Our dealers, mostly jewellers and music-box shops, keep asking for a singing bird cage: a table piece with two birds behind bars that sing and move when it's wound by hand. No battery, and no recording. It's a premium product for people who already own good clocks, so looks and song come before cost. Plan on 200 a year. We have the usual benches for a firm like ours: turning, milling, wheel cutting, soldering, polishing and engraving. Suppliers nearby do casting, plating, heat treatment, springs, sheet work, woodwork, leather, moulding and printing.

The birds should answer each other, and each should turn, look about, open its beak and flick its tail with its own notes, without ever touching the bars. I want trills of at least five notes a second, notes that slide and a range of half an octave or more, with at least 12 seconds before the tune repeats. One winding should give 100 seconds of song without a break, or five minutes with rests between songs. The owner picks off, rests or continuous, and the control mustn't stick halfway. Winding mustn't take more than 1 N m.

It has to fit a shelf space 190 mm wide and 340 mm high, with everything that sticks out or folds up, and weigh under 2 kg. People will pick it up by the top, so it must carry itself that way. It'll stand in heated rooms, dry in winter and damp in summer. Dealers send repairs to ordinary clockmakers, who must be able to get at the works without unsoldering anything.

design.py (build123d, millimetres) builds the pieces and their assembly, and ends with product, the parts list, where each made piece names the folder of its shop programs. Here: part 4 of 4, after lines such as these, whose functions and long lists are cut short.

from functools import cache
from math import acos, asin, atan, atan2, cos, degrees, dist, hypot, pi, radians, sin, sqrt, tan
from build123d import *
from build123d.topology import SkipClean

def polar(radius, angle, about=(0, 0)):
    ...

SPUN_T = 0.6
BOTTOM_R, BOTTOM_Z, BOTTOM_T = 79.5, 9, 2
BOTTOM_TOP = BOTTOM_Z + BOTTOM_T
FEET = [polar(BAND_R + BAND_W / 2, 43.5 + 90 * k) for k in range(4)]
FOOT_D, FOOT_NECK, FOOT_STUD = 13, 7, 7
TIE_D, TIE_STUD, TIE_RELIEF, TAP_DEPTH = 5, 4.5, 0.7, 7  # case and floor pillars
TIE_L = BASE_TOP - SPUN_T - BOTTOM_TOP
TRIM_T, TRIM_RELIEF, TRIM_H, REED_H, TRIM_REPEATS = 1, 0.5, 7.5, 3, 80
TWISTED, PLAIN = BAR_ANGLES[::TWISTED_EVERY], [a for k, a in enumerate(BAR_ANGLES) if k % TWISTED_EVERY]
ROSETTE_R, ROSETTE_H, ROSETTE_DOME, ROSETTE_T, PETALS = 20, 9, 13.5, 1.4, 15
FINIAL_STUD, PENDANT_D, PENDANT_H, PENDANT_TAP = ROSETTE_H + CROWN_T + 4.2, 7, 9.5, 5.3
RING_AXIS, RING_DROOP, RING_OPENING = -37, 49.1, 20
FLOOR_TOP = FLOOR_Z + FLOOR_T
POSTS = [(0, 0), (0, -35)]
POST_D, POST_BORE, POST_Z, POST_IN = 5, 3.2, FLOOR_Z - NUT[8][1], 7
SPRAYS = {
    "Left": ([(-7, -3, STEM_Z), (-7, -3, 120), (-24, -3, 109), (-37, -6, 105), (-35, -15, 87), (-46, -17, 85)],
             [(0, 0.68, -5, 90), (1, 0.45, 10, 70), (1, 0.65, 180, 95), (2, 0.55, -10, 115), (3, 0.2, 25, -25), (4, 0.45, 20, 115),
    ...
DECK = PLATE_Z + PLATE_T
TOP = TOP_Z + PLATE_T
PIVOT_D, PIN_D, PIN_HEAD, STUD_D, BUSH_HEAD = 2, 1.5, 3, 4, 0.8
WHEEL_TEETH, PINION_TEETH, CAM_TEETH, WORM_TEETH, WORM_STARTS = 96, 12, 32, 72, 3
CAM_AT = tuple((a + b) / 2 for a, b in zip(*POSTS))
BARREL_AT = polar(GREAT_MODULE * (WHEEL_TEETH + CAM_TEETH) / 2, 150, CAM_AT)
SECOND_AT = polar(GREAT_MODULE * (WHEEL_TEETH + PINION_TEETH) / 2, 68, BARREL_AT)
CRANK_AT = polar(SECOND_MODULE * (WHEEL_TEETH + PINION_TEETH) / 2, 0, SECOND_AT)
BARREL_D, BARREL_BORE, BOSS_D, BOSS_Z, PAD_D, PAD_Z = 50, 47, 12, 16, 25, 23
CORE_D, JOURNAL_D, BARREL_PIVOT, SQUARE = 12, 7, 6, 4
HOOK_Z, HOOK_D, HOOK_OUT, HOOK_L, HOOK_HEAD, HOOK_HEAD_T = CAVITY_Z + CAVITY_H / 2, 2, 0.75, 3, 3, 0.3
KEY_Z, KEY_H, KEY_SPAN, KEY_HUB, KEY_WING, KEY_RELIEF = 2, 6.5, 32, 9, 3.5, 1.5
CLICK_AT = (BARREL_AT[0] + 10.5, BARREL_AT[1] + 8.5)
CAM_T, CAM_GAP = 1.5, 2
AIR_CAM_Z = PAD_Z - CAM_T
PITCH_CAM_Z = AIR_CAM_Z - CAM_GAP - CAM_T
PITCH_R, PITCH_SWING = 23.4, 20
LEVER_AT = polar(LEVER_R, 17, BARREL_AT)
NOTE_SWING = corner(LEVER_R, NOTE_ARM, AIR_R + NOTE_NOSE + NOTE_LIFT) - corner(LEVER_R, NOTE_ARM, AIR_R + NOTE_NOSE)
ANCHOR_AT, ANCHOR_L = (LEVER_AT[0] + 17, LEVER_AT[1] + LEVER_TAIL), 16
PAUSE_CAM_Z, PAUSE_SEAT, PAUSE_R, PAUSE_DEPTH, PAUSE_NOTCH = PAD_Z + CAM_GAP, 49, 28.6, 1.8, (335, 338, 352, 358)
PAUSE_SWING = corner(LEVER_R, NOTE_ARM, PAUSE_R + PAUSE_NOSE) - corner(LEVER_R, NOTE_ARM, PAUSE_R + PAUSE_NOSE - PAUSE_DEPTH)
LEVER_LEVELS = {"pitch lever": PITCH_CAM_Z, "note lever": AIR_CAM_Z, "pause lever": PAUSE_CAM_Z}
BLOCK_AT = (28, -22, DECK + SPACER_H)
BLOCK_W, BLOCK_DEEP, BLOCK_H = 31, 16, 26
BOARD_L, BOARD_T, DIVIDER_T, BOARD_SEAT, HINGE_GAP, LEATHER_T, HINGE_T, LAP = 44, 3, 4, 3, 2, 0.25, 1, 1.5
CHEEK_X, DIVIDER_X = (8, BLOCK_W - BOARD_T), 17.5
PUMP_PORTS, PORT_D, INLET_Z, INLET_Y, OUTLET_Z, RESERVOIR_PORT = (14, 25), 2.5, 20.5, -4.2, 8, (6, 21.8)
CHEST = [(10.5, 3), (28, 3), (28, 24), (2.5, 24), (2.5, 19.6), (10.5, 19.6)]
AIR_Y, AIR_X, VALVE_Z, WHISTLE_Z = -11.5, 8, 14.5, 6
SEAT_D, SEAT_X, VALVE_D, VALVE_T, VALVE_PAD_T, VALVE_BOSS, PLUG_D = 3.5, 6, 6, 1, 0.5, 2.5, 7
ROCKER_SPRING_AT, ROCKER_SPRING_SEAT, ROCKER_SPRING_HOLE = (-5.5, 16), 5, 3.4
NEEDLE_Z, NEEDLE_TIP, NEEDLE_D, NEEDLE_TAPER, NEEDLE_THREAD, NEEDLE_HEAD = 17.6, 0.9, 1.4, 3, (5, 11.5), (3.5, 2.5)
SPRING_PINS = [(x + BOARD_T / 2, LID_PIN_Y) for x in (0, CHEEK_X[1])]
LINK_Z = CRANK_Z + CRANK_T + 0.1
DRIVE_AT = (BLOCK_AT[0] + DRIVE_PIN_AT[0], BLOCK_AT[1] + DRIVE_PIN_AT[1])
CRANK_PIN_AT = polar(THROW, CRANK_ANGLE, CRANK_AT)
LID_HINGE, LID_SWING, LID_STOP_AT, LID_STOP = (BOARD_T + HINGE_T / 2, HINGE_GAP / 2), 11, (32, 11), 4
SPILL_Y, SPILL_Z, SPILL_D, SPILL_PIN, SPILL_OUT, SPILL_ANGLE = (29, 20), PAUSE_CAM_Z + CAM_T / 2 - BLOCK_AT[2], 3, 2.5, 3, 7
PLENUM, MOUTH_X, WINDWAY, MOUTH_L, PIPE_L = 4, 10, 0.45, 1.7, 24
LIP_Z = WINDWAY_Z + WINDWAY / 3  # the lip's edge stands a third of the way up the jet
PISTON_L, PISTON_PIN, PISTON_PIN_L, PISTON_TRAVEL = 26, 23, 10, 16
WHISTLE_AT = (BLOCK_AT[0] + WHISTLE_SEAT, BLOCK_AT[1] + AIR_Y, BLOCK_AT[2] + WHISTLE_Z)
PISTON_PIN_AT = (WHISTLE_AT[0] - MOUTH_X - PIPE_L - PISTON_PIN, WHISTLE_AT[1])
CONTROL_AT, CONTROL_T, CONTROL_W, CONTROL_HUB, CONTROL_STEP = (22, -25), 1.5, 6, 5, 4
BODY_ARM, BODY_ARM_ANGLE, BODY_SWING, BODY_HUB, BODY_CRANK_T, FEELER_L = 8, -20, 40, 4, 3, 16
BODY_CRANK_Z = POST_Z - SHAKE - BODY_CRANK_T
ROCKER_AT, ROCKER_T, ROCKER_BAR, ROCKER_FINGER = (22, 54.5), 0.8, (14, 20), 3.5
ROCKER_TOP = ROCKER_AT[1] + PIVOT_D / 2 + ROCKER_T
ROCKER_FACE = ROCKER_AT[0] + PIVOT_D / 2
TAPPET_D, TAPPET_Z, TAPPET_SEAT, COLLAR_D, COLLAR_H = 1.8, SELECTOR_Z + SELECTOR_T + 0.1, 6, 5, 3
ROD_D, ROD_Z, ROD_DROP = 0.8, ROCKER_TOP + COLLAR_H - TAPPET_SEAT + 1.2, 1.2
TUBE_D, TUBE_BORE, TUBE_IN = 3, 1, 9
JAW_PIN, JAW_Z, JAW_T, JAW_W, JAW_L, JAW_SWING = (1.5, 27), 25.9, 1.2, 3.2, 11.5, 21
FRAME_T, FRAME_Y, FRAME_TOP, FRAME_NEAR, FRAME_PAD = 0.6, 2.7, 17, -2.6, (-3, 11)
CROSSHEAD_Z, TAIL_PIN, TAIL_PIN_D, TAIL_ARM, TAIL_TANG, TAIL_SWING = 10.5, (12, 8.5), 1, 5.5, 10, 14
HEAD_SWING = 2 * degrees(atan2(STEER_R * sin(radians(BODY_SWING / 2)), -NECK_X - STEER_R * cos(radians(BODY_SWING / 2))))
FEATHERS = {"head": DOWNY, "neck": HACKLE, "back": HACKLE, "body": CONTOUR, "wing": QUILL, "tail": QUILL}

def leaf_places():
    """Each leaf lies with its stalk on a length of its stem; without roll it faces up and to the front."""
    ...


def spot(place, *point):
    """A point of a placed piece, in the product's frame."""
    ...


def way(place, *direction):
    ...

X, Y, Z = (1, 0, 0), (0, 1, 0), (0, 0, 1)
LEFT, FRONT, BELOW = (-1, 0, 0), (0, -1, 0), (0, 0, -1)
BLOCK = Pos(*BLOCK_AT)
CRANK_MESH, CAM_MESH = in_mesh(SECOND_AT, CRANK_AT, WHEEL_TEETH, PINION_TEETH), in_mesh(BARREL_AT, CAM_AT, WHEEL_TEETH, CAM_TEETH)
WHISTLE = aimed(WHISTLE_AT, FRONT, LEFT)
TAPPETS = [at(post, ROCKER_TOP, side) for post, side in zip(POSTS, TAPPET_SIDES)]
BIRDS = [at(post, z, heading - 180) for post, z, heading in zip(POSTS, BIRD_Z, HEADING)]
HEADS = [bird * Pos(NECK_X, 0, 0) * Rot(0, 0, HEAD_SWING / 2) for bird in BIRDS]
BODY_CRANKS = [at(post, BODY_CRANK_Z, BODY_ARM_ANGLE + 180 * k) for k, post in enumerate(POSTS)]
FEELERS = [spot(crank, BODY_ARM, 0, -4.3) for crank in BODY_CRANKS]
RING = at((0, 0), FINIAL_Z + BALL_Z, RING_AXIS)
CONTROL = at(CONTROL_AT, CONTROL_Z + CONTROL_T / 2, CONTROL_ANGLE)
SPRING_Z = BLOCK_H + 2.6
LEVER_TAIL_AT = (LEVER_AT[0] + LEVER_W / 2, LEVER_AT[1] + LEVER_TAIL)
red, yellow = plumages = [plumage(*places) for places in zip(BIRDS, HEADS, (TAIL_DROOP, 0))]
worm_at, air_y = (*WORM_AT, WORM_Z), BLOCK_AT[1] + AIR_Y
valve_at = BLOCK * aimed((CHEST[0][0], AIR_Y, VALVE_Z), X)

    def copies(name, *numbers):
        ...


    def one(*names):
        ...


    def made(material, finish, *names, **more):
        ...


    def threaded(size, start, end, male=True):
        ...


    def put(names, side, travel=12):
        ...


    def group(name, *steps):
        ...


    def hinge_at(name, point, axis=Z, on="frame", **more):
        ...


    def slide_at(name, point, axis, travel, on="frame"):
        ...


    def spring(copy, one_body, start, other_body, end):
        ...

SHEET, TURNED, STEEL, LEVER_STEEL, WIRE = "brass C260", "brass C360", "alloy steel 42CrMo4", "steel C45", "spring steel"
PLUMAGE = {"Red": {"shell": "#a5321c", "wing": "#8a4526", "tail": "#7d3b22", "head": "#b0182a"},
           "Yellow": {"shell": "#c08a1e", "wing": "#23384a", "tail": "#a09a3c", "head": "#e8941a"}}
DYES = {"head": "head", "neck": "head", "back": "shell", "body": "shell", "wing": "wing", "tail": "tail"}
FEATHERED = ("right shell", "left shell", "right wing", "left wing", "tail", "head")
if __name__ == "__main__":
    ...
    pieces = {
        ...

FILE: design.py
        **made("resin", "black plastic", "Upper beak", "Lower beak"),
        **{f"{bird} {part}": {"folder": f"{bird.lower()}_tail" if part == "tail" else part.replace(" ", "_"), "material": "resin",
                              "finish": f"{colours[part.split()[-1]]} paint"}
           for bird, colours in PLUMAGE.items() for part in FEATHERED},
        **{name: {"bought": size} for name, size in {
            "Floor screw": "ISO10642 M3x10", "Movement screw": "ISO7045 M3x10", "Pillar screw": "ISO7045 M3x8",
            "Short screw": "ISO7045 M2x3", "Ratchet screw": "ISO7045 M2x4", "Control screw": "ISO7045 M2x6", "Click screw": "ISO7045 M2x5",
            "Bracket screw": "ISO7045 M2x6", "Cam screw": "ISO7045 M2x8", "Lever screw": "ISO7045 M2x14",
            "End screw": "ISO4026 M3x8", "Crank screw": "ISO4026 M2x3", "Control nut": "ISO4032 M2",
            "Nut": "ISO4032 M3", "Post nut": "ISO4035 M8x1", "Ratchet washer": "ISO7089 M2", "Nut washer": "ISO7089 M3",
            "Bush screw": "ISO4026 M2x3", "Arbor screw": "ISO4026 M2x4", "Tappet screw": "ISO4026 M1.6x2", "Wire screw": "ISO7045 M2x6",
            "Wire washer": "ISO7089 M2", "Small nut": "ISO4032 M2", "Circlip": "DIN6799 1.5", "Steady pin": "ISO2338 1x5",
            "Piston pin": "ISO2338 1.5x10", "Tail pin": "ISO2338 1x6", "Small washer": "ISO7089 M2"}.items()},
        # Pattern-rolled gallery strip is sold by the metre; a length is wrapped round its band, soldered, and gilded with the cage
        **{name: {"bought": f"pattern-rolled brass gallery strip {width} x {TRIM_T}", "material": SHEET, "finish": "gold", "grams": grams}
           for name, width, grams in (("Upper trim", TRIM_H, 18), ("Lower trim", TRIM_H + REED_H, 26))},
        # Rope wire is sold twisted, by the metre; a length is bent over the plain bars' form, and gilded with the cage
        **{strand: {"bought": "two-strand twisted brass rope wire 2 x 1.0", "material": SHEET, "finish": "gold", "grams": 1.5}
           for strand in ("First strand", "Second strand")},
        **{f"{bird} {kind} feather": {"bought": f"dyed natural feather, trimmed to {length} x {width}", "material": "feather",
                                      "finish": f"{colours[DYES[kind]]} fabric", "flexible": True, "grams": 0.002}
           for bird, colours in PLUMAGE.items() for kind, (_, length, width, *_) in FEATHERS.items()},
        "Pivot bushing": {"bought": "clock bushing, bore 1, 3 x 1.5", "material": "phosphor bronze", "finish": "bronze", "grams": 0.08},
        "Endstone": {"bought": "synthetic ruby endstone 2 x 0.6", "material": "ruby", "finish": "#b0182a plastic", "grams": 0.01},
        "Mainspring": {"bought": "hole-end clock mainspring 14 x 0.4 x 2000", "material": WIRE, "finish": "blackened steel",
                       "flexible": True, "grams": 88},
        "Eye": {"bought": "glass bead eye 2", "material": "glass", "finish": "black plastic", "grams": 0.01},
    }
    for name, threads in {
        "Foot": [threaded(3, BOTTOM_TOP - 0.5, BOTTOM_Z + FOOT_STUD)],
        "Case pillar": [threaded(3, 0, TAP_DEPTH, False), threaded(2.5, TIE_L + SPUN_T, TIE_L + TIE_STUD)],
        "Lower band": [{**threaded(2.5, 0, 0, False), "from": [*p, 0], "to": [*p, TIE_STUD]} for p in FEET],
        "Finial": [threaded(4, -FINIAL_STUD, -ROSETTE_H)],
        "Pendant": [threaded(4, 0, PENDANT_TAP, False)],
        "Post flange": [threaded(8, POST_Z - FLOOR_TOP, -2.4)],
        "Barrel arbor": [threaded(4, KEY_Z + 0.5, KEY_Z + KEY_H - 1.2)],
        "Bleed needle": [threaded(2, NEEDLE_THREAD[0], NEEDLE_THREAD[1] - 1)],
        "Key": [threaded(4, 0, KEY_H - KEY_RELIEF, False)],
    }.items():
        pieces[name]["threads"] = threads

    bodies = {
        "frame": ["Bottom plate-1"],
        "ring": ["Ring-1"],
        "control": one("Control lever", "Knob", "Finger", "Stop wire"),
        "winding": one("Barrel arbor", "Hook", "Key", "Ratchet", "Ratchet washer", "Ratchet screw"),
        "click": ["Click-1"],
        "barrel": [*one("Barrel", "Barrel lid", "Mainspring", "Air cam", "Cam spacer", "Pitch cam", "Pause cam"), "Hook-2",
                   *copies("Small washer", 1, 2, 3), *copies("Cam screw", 1, 2, 3)],
        "second arbor": one("Second arbor", "Second wheel"),
        "crank": one("Crank arbor", "Worm wheel", "Crank", "Arbor screw", "Crank pin", "Circlip"),
        "fan": one("Worm", "Fan hub", "Fan"),
        "link": ["Link-1"],
        "divider": one("Divider", "Drive pin") + ["Circlip-2"],
        "reservoir": [*one("Reservoir lid", "Pause wire", "Spring pin"), *copies("Spill pin", 1, 2), *copies("Flap", 5, 6),
                      *copies("Wire screw", 1, 2), *copies("Wire washer", 1, 2), *copies("Small nut", 2, 3)],
        "pitch lever": one("Pitch lever", "Piston clip"),
        "piston": one("Piston", "Piston pin"),
        "note lever": ["Note lever-1"],
        "pause lever": ["Pause lever-1"],
        "rocker": one("Rocker", "Rocker arbor"),
        "valve": one("Valve", "Valve stem", "Valve pad"),
        "cam arbor": one("Cam arbor", "Cam wheel", "Steady pin", "Selector", "Cam washer", "Motion cam", "Nut washer") + ["Nut-5"],
    }
    rocker_swing = degrees(ROD_DROP / ROCKER_AT[0])
    joints = [
        hinge_at("ring", RING.position, way(RING, *X), range=[0, 180 + 2 * RING_DROOP], holds_by="hand"),
        hinge_at("control", CONTROL.position, range=[-2 * CONTROL_STEP, 0], holds_by=["Leaf spring-2", "Control lever-1"]),
        # The click lets the key turn one way only, and the spring ends its travel after twelve turns
        hinge_at("winding", (*BARREL_AT, DECK), holds_by=["Click-1", "Ratchet-1"]),
        hinge_at("click", (*CLICK_AT, TOP), range=[-10, 1]),
        hinge_at("barrel", (*BARREL_AT, HOOK_Z), after={"control": -CONTROL_STEP}),
        hinge_at("second arbor", (*SECOND_AT, DECK)),
        hinge_at("crank", (*CRANK_AT, DECK)),
        hinge_at("fan", worm_at, X),
        hinge_at("cam arbor", (*CAM_AT, DECK)),
        hinge_at("divider", spot(BLOCK, DIVIDER_X - HINGE_T / 2, HINGE_GAP / 2, BLOCK_H / 2), range=[-6, 6], flexes="Hinge-1"),
        hinge_at("link", (*DRIVE_AT, LINK_Z), on="divider"),
        hinge_at("reservoir", spot(BLOCK, *LID_HINGE, BLOCK_H / 2), range=[0, LID_SWING], flexes="Hinge-2", holds_by="load",
                 after={"control": -CONTROL_STEP, "barrel": sum(PAUSE_NOTCH[1:3]) / 2}),  # it fills right up only in the pause
        hinge_at("pitch lever", (*LEVER_AT, PITCH_CAM_Z), range=[-0.3, PITCH_SWING + 0.5]),
        slide_at("piston", (*PISTON_PIN_AT, WHISTLE_AT[2]), X, [-0.3, PISTON_TRAVEL + 0.3]),
        hinge_at("note lever", (*LEVER_AT, AIR_CAM_Z), range=[-0.2, NOTE_SWING + 0.3]),
        hinge_at("pause lever", (*LEVER_AT, PAUSE_CAM_Z), range=[-PAUSE_SWING - 0.5, 0.3]),
        hinge_at("rocker", (ROCKER_AT[0], CAM_AT[1], ROCKER_AT[1]), FRONT, range=[-0.2, rocker_swing + 0.6]),
        slide_at("valve", valve_at.position, X, [0, 1.2]),
    ]
    followers = [
        {"joint": "click", "between": ["Click-1", "Ratchet-1"], "toward": 1},
        {"joint": "pitch lever", "between": ["Pitch lever-1", "Pitch cam-1"], "toward": -1},
        {"joint": "piston", "between": ["Piston pin-1", "Pitch lever-1"], "toward": 1},
        {"joint": "note lever", "between": ["Note lever-1", "Air cam-1"], "toward": -1},
        {"joint": "pause lever", "between": ["Pause lever-1", "Pause cam-1"], "toward": -1},
        {"joint": "rocker", "between": ["Rocker-1", "Note lever-1"], "toward": -1},
        {"joint": "valve", "between": ["Valve stem-1", "Rocker-1"], "toward": -1},
    ]
    springs = [
        *[spring(f"Lever spring-{k}", body, (*LEVER_TAIL_AT, z + CAM_T / 2), "frame",
                 (ANCHOR_AT[0] - PIN_D / 2, ANCHOR_AT[1], z + CAM_T / 2))
          for k, (body, z) in enumerate(LEVER_LEVELS.items(), 1)],
        spring("Reservoir spring-1", "reservoir", spot(BLOCK, *SPRING_PINS[0], SPRING_Z), "frame", spot(BLOCK, *SPRING_PINS[1], SPRING_Z)),
        spring("Valve spring-1", "valve", spot(valve_at, 0, 0, VALVE_PAD_T + VALVE_T), "frame", spot(BLOCK, CHEST[1][0], AIR_Y, VALVE_Z)),
        spring("Rocker spring-1", "rocker", spot(BLOCK, ROCKER_FACE + ROCKER_T - BLOCK_AT[0], *ROCKER_SPRING_AT), "frame",
               spot(BLOCK, ROCKER_SPRING_SEAT, *ROCKER_SPRING_AT)),
        spring("Body spring-1", "red body", FEELERS[0], "yellow body", FEELERS[1]),
        spring("Mainspring-1", "winding", (BARREL_AT[0] + CORE_D / 2, BARREL_AT[1], HOOK_Z), "barrel",
               (BARREL_AT[0] + BARREL_BORE / 2, BARREL_AT[1], HOOK_Z)),
    ]
    bars, ropes = copies("Bar", *range(1, len(PLAIN) + 1)), range(1, len(TWISTED) + 1)
    strands = copies("First strand", *ropes) + copies("Second strand", *ropes)
    leaves = [(f"{spray} stem-1", place) for spray, place in zip([s for s, (_, on_it) in SPRAYS.items() for _ in on_it], leaf_places())]
    pump_ribs = copies("Pump rib", 1, 2, 3, 4) + copies("Pump end rib", 1, 2)
    reservoir_ribs = copies("Reservoir rib", 1, 2) + ["Reservoir end rib-1"]
    joins = [
        *[[wire, seat, "solder"] for wire in bars + strands for seat in one("Lower band", "Upper band", "Crown")],
        *[[f"{a}-1", f"{b}-1", how] for how, pairs in {
            "solder": [("Skirt", "Drum"), ("Shoulder", "Drum"), ("Lower trim", "Lower band"), ("Upper trim", "Upper band"),
                       ("Perch", "Tall post"), ("Fan", "Fan hub"), ("Rocker", "Rocker arbor"), ("Valve", "Valve stem"),
                       ("Fipple", "Whistle"), ("Piston clip", "Pitch lever"), ("Knob", "Control lever"), ("Pause cam", "Barrel"),
                       ("Lip", "Whistle"), ("Stop wire", "Control lever")],
            "press": [("Barrel lid", "Barrel"), ("Hook", "Barrel arbor"), ("Second wheel", "Second arbor"), ("Worm wheel", "Crank arbor"),
                      ("Cam wheel", "Cam arbor"), ("Steady pin", "Cam arbor"), ("Fan hub", "Worm"), ("Finger", "Control lever"),
                      ("Crank pin", "Crank"), ("Spring anchor", "Pillar plate"), ("Piston pin", "Piston"),
                      ("Pivot bushing", "Governor bracket")],
            "glue": [("Velvet", "Floor"), ("Chest window", "Valve block"), ("Inner cheek", "Valve block"), ("Outer cheek", "Valve block"),
                     ("Valve plug", "Valve block"), ("Whistle", "Valve block"), ("Valve pad", "Valve"), ("Drive pin", "Divider"),
                     ("Endstone", "End screw"), ("Spring pin", "Reservoir lid"), ("Hinge", "Valve block"), ("Hinge", "Divider"),
                     ("Pump leather", "Outer cheek"), ("Pump leather", "Divider"), ("Reservoir leather", "Inner cheek"),
                     ("Reservoir leather", "Reservoir lid"), ("Pump leather", "Inner cheek"), ("Pump leather", "Valve block"),
                     ("Reservoir leather", "Valve block"), ("Lid stop", "Inner cheek"), ("Pendant", "Finial"),
                     *[(f"{spray} stem", "Floor") for spray in SPRAYS]]}.items() for a, b in pairs],
        *[[pillar, "Pillar plate-1", "press"] for pillar in copies("Plate pillar", 1, 2, 3, 4)],
        *[[copy, "Pump leather-1", "glue"] for copy in pump_ribs], *[[copy, "Reservoir leather-1", "glue"] for copy in reservoir_ribs],
        *[[copy, "Valve block-1", "glue"] for copy in copies("Flap", 1, 2, 3, 4) + ["Hinge-2"]],
        ["Hook-2", "Barrel-1", "press"], ["Hinge-2", "Reservoir lid-1", "glue"], ["Spring pin-2", "Outer cheek-1", "glue"],
        *[[f"Flap-{k + 4}", other, "glue"] for k in (1, 2) for other in ("Reservoir lid-1", f"Spill pin-{k}")],
        *[[f"Leaf-{k}", stem, "glue"] for k, (stem, _) in enumerate(leaves, 1)],
    ]

    bird_groups, bird_steps = [], []
    stands = [one("Tall post", "Tall tube", "Long rod"), one("Short post", "Short tube", "Short rod")]
    for k, (colour, (post, tube, rod)) in enumerate(zip(PLUMAGE, stands), 1):
        name, bird, skull, crank_at = colour.lower(), BIRDS[k - 1], HEADS[k - 1], BODY_CRANKS[k - 1]
        own = lambda piece: f"{piece}-{k}"
        right, left, right_side, left_side, rump, crest = one(*[f"{colour} {part}" for part in FEATHERED])
        eyes, kinds = copies("Eye", 2 * k - 1, 2 * k), [kind for kind, *_ in plumages[k - 1]]
        dress = {f"{colour} {kind} feather-{kinds[:n].count(kind) + 1}": (f"{colour} {core}-1", place)
                 for n, (kind, core, place) in enumerate(plumages[k - 1])}
        glued_to = lambda *cores: [feather for feather, (core, _) in dress.items() if core in cores]
        dressing = lambda *cores: [put(feather, way(dress[feather][1], *Z), 3) for feather in glued_to(*cores)]
        bodies |= {
            f"{name} body": [tube, right, left, right_side, left_side, *glued_to(right, left, right_side, left_side),
                             *map(own, ("Bird frame", "Tail pin", "Tail sleeve", "Body crank", "Feeler", "Crank screw", "Rod spring"))],
            f"{name} rod": [rod, *map(own, ("Crosshead", "Beak wire", "Tappet", "Tappet screw"))],
            f"{name} head": [crest, *eyes, *glued_to(crest), *map(own, ("Neck", "Neck lever", "Neck clip", "Upper beak", "Beak pin"))],
            f"{name} beak": [own("Lower beak")],
            f"{name} tail": [rump, own("Tail arm"), *glued_to(rump)],
        }
        joints += [
            hinge_at(f"{name} body", bird.position, range=[-BODY_SWING - 0.5, 0.5]),
            slide_at(f"{name} rod", bird.position, Z, [TUBE_IN - CROSSHEAD_Z, 0], on=f"{name} body"),
            hinge_at(f"{name} head", spot(skull, 0, 0, FRAME_TOP), on=f"{name} body", range=[-HEAD_SWING - 1, 1]),
            hinge_at(f"{name} beak", spot(skull, JAW_PIN[0], 0, JAW_PIN[1]), way(skull, *FRONT), on=f"{name} head", range=[0, JAW_SWING]),
            hinge_at(f"{name} tail", spot(bird, TAIL_PIN[0], 0, TAIL_PIN[1]), way(bird, *FRONT), on=f"{name} body",
                     range=[-0.5, TAIL_SWING]),
        ]
        followers += [
            {"joint": f"{name} body", "between": [own("Feeler"), "Motion cam-1"], "toward": -1},
            {"joint": f"{name} rod", "between": [own("Tappet"), "Rocker-1", "Selector-1"], "toward": -1},
            {"joint": f"{name} head", "between": [own("Neck lever"), own("Steering pin")], "toward": -1},
            {"joint": f"{name} beak", "between": [own("Lower beak"), own("Beak wire")], "toward": 1},
            {"joint": f"{name} tail", "between": [own("Tail arm"), own("Crosshead")], "toward": -1},
        ]
        springs.append(spring(own("Rod spring"), f"{name} rod", (*POSTS[k - 1], ROCKER_TOP + COLLAR_H), f"{name} body",
                              (*POSTS[k - 1], BODY_CRANK_Z)))
        joins += [
            *[[a, b, "solder"] for a, b in ((own("Post flange"), post), (own("Steering plate"), post),
                                            (own("Steering pin"), own("Steering plate")), (own("Bird frame"), tube),
                                            (own("Tail pin"), own("Bird frame")), (own("Crosshead"), rod),
                                            (own("Beak wire"), own("Crosshead")), (own("Neck lever"), own("Neck")),
                                            (own("Neck clip"), own("Neck lever")))],
            *[[a, b, "glue"] for a, b in ((right, own("Bird frame")), (left, right), (right_side, right),
                                          (left_side, left), (rump, own("Tail arm")), (crest, own("Neck")), (own("Upper beak"), crest),
                                          (own("Beak pin"), crest), (eyes[0], crest), (eyes[1], crest))],
            *[[feather, core, "glue"] for feather, (core, _) in dress.items()],
            [own("Feeler"), own("Body crank"), "press"],
        ]
        near, far = way(bird, *FRONT), way(bird, *Y)
        bird_groups += [
            group(f"{name} post", post, put(own("Post flange"), BELOW), *([put("Perch-1", Z, 30)] if k == 1 else []),
                  put(own("Steering plate"), Z), put(own("Steering pin"), Z)),
            group(f"{name} works", own("Bird frame"), put(tube, BELOW), put(own("Tail pin"), far), put(own("Crosshead"), near),
                  put(rod, BELOW, 100), put(own("Beak wire"), Z, 20), put(own("Neck"), Z, 25), put(own("Neck lever"), BELOW),
                  put(own("Neck clip"), BELOW), put(own("Tail sleeve"), near), put(own("Tail arm"), near)),
            group(f"{name} skull", crest, put(own("Lower beak"), way(skull, *LEFT)), put(own("Beak pin"), way(skull, *Y), 14),
                  put(own("Upper beak"), way(skull, *LEFT)), put(eyes[0], way(skull, *FRONT)), put(eyes[1], way(skull, *Y)),
                  *dressing(crest)),
            group(f"{name} crank", own("Body crank"), put(own("Feeler"), BELOW)),
        ]
        bird_steps += [
            put(f"@{name} post", Z, 20), put(own("Post nut"), BELOW), put(f"@{name} works", Z, 90), put(f"@{name} crank", BELOW, 25),
            put(own("Crank screw"), way(crank_at, *LEFT)),
            put(right, far), put(left, near), put(right_side, far), put(left_side, near), put(rump, way(bird, *X)),
            *dressing(rump, right, left, right_side, left_side),
            put(f"@{name} skull", Z, 15), put(own("Rod spring"), BELOW, 20), put(own("Tappet"), BELOW),
            put(own("Tappet screw"), way(TAPPETS[k - 1], *X)),
        ]

    order = [
        group("arbor", "Barrel arbor-1", put("Hook-1", X)),
        group("going barrel", "Barrel-1", put("Pause cam-1", BELOW), put("Hook-2", LEFT), put("@arbor", Z, 45),
              {"put": ["Mainspring-1"], "in_place": "wound"}, put("Barrel lid-1", Z), put("Air cam-1", BELOW, 25),
              put("Cam spacer-1", BELOW, 25), put("Pitch cam-1", BELOW, 25), put(copies("Small washer", 1, 2, 3), BELOW),
              put(copies("Cam screw", 1, 2, 3), BELOW)),
        group("second mobile", "Second arbor-1", put("Second wheel-1", Z)),
        group("crank mobile", "Crank arbor-1", put("Worm wheel-1", BELOW, 22)),
        group("cam mobile", "Cam arbor-1", put("Steady pin-1", Z), put("Cam wheel-1", Z, 22)),
        group("tuner", "Pitch lever-1", put("Piston clip-1", Z)),
        group("vanes", "Fan hub-1", put("Fan-1", X)),
        group("fly", "Worm-1", put("Worm bush-1", X), put("@vanes", X)),
        group("end bearing", "End screw-1", put("Endstone-1", X)),
        group("governor", "Governor bracket-1", put("Pivot bushing-1", X, 25), put("@fly", X, 30), put("Bush screw-1", Z),
              put("@end bearing", LEFT), put("Nut-6", LEFT)),
        group("bleed", "Bleed needle-1", put("Small nut-1", BELOW)),
        group("plunger", "Piston-1", put("Piston pin-1", BELOW)),
        group("note valve", "Valve stem-1", put("Valve-1", X), put("Valve pad-1", LEFT, 20)),
        group("pipe", "Whistle-1", put("Fipple-1", X), put("Lip-1", FRONT), put("@plunger", LEFT, 30)),
        group("lid", "Reservoir lid-1", put(copies("Flap", 5, 6), X), put(copies("Spill pin", 1, 2), LEFT), put("Pause wire-1", LEFT, 20),
              put(copies("Wire washer", 1, 2), LEFT), put(copies("Wire screw", 1, 2), LEFT), put(copies("Small nut", 2, 3), X)),
        group("bellows", "Valve block-1", put(copies("Flap", 1, 2), Y), put(copies("Flap", 3, 4), FRONT), put("@note valve", X, 40),
              put("Valve spring-1", X, 22), put("Valve plug-1", X), put("Chest window-1", FRONT), put(copies("Hinge", 1, 2), Y),
              put("Divider-1", Y), put(one("Inner cheek", "Outer cheek"), Y), put("Lid stop-1", LEFT), put("@lid", LEFT),
              {"put": ["Pump leather-1"], "in_place": "wound"}, {"put": ["Reservoir leather-1"], "in_place": "wound"},
              put(pump_ribs[0:4:2] + reservoir_ribs[:1], BELOW), put(pump_ribs[1:4:2] + reservoir_ribs[1:2], Z),
              put(pump_ribs[4:] + reservoir_ribs[2:], Y), put(copies("Spring pin", 1, 2) + ["Drive pin-1"], Z),
              put("Reservoir spring-1", Y), put("@bleed", Z), put("@pipe", LEFT), put("Rocker spring-1", LEFT)),
        group("bellows crank", "Crank-1", put("Crank pin-1", Z)),
        group("note rocker", "Rocker-1", put("Rocker arbor-1", Y, 50), put("Cock-1", FRONT), put("Cock-2", Y)),

        group("movement", "Pillar plate-1", put(copies("Plate pillar", 1, 2, 3, 4) + ["Spring anchor-1"], Z), put("Lever seat-1", Z),
              put("@tuner", Z), put("Lever spacer-1", Z), put("Note lever-1", Z), put("Lever spacer-2", Z), put("Pause lever-1", Z),
              put("Lever bush-1", Z, 14), put("Lever screw-1", Z, 16), put("Lever spring-1", Y), put("Lever spring-2", Y),
              put("Lever spring-3", Y), put("@going barrel", Z, 50), {"put": ["@crank mobile"], "path": [[0, 0, 3], [3, 3, 0], [0, 0, 40]]},
              {"put": ["@governor"], "path": [[0, 2, 0], [0, 0, 40]]}, put(copies("Bracket screw", 1, 2), BELOW),
              put("@second mobile", Z, 40), put("@cam mobile", Z, 40), put(copies("Spacer", 5, 6), Z), put("@bellows", Z, 40),
              put(copies("Pillar screw", 4, 5), BELOW), put("Top plate-1", Z, 15), put(copies("Nut", 1, 2, 3, 4), Z), put("Ratchet-1", Z),
              put("Ratchet washer-1", Z), put("Ratchet screw-1", Z), put("Click-1", Z), put("Click bush-1", Z), put("Click screw-1", Z),
              put("Leaf spring-1", Z), put(copies("Short screw", 1, 2), Z), put("@bellows crank", Z),
              put("Arbor screw-1", (*polar(1, CRANK_MESH), 0)), put("Link-1", Z), put(copies("Circlip", 1, 2), LEFT),
              put("Selector-1", Z), put("Cam washer-1", Z), put("Motion cam-1", Z), put("Nut washer-1", Z),
              put("Nut-5", Z), put("@note rocker", Z, 45), put(copies("Short screw", 5, 6), Z)),
        group("switch", "Control lever-1", put("Knob-1", way(CONTROL, *X)), put("Finger-1", Z), put("Stop wire-1", BELOW)),
        *bird_groups,
        group("aviary", "Floor-1", put(copies("Floor pillar", 1, 2, 3), BELOW), put(copies("Floor screw", 1, 2, 3), Z), put("Velvet-1", Z),
              *bird_steps, put("Body spring-1", X, 15),
              *[put(f"{spray} stem-1", Z, 6) for spray in SPRAYS],
              *[put(f"Leaf-{k}", way(place, *Z), 2) for k, (_, place) in enumerate(leaves, 1)]),
        group("cage", "Crown-1", *[put(copy, (*polar(1, a), 0)) for copy, a in zip(bars, PLAIN)],
              *[put([f"First strand-{k}", f"Second strand-{k}"], (*polar(1, a), 0)) for k, a in zip(ropes, TWISTED)],
              put("Upper band-1", BELOW, 120), put("Upper trim-1", BELOW, 120), put("Lower band-1", BELOW), put("Lower trim-1", BELOW, 15),
              put("Rosette-1", Z), put("Finial-1", Z, 20), put("Pendant-1", BELOW), put("Ring-1", Z, 35)),
        group("case", "Drum-1", put("Skirt-1", BELOW), put("Shoulder-1", Z), put("@cage", Z),
              put(copies("Case pillar", 1, 2, 3, 4), BELOW, 65)),
        {"put": ["Bottom plate-1"]},
        put("@switch", BELOW, 25), put("Control bush-1", BELOW), put("Control screw-1", BELOW), put("Control nut-1", Z),
        put("Leaf spring-2", BELOW), put(copies("Short screw", 3, 4), BELOW),
        put(copies("Spacer", 1, 2, 3, 4), Z), put("@movement", Z, 30), put(copies("Movement screw", 1, 2, 3, 4), BELOW),
        put("@aviary", Z, 55), put(copies("Pillar screw", 1, 2, 3), BELOW),
        put("@case", Z, 160), put(copies("Foot", 1, 2, 3, 4), BELOW), put("Key-1", BELOW),
    ]

    product = {
        "name": "Singing bird cage automaton",
        "yearly": 200,
        "pieces": pieces,
        "bodies": bodies,
        "joins": joins,
        "joints": joints,
        "loops": [{"between": ["link", "crank"], "at": [*CRANK_PIN_AT, LINK_Z], "axis": Z}],
        "couples": [
            {"follows": "second arbor", "drive": "barrel", "ratio": -WHEEL_TEETH / PINION_TEETH, "between": ["Second arbor-1", "Barrel-1"]},
            {"follows": "crank", "drive": "second arbor", "ratio": -WHEEL_TEETH / PINION_TEETH,
             "between": ["Crank arbor-1", "Second wheel-1"]},
            {"follows": "fan", "drive": "crank", "ratio": WORM_TEETH / WORM_STARTS, "between": ["Worm-1", "Worm wheel-1"]},
            {"follows": "cam arbor", "drive": "barrel", "ratio": -WHEEL_TEETH / CAM_TEETH, "between": ["Cam wheel-1", "Barrel-1"]},
        ],
        # No motor but the mainspring, between arbor and barrel: peak when fully wound, rated after seven turns
        "drives": [{"joint": "barrel", "by": ["Barrel arbor-1", "Barrel-1"], "rated": 0.35, "peak": 0.7, "speed": 18}],
        "stops": [{"joint": "reservoir", "at": 0, "between": ["Reservoir lid-1", "Lid stop-1"]},
                  *[{"joint": "control", "at": end, "between": ["Finger-1", "Bottom plate-1"]} for end in (0, -2 * CONTROL_STEP)]],
        "followers": followers,
        "springs": springs,
        "bends": [["Leaf spring-1", "Click-1"], ["Leaf spring-2", "Control lever-1"], ["Piston clip-1", "Piston pin-1"],
                  *[[f"Neck clip-{k}", f"Steering pin-{k}"] for k in (1, 2)], *[[copy, "Divider-1"] for copy in pump_ribs]],
        "slings": [["Pump leather-1", "frame", "divider"], ["Reservoir leather-1", "frame", "reservoir"]],
        "order": order,
        "show": [{"move": {"winding": 180}, "seconds": 0.8}, {"move": {"control": -2 * CONTROL_STEP}, "seconds": 0.4},
                 {"move": {"barrel": 120, "reservoir": SPILL_ANGLE - 1}, "seconds": 6.5, "steady": True}],
        "spec": {
            "size": [161, 161, 281],
            "grams": 1600,
            "flows": [{"of": "air", "bar": 0.01, "in": spot(BLOCK, RESERVOIR_PORT[0], -1, RESERVOIR_PORT[1]),
                       "out": spot(WHISTLE, MOUTH_X + MOUTH_L / 2, 0, LIP_Z), "open": {"valve": 0.8},
                       "shut": {"valve": 0}}],
        },
    }
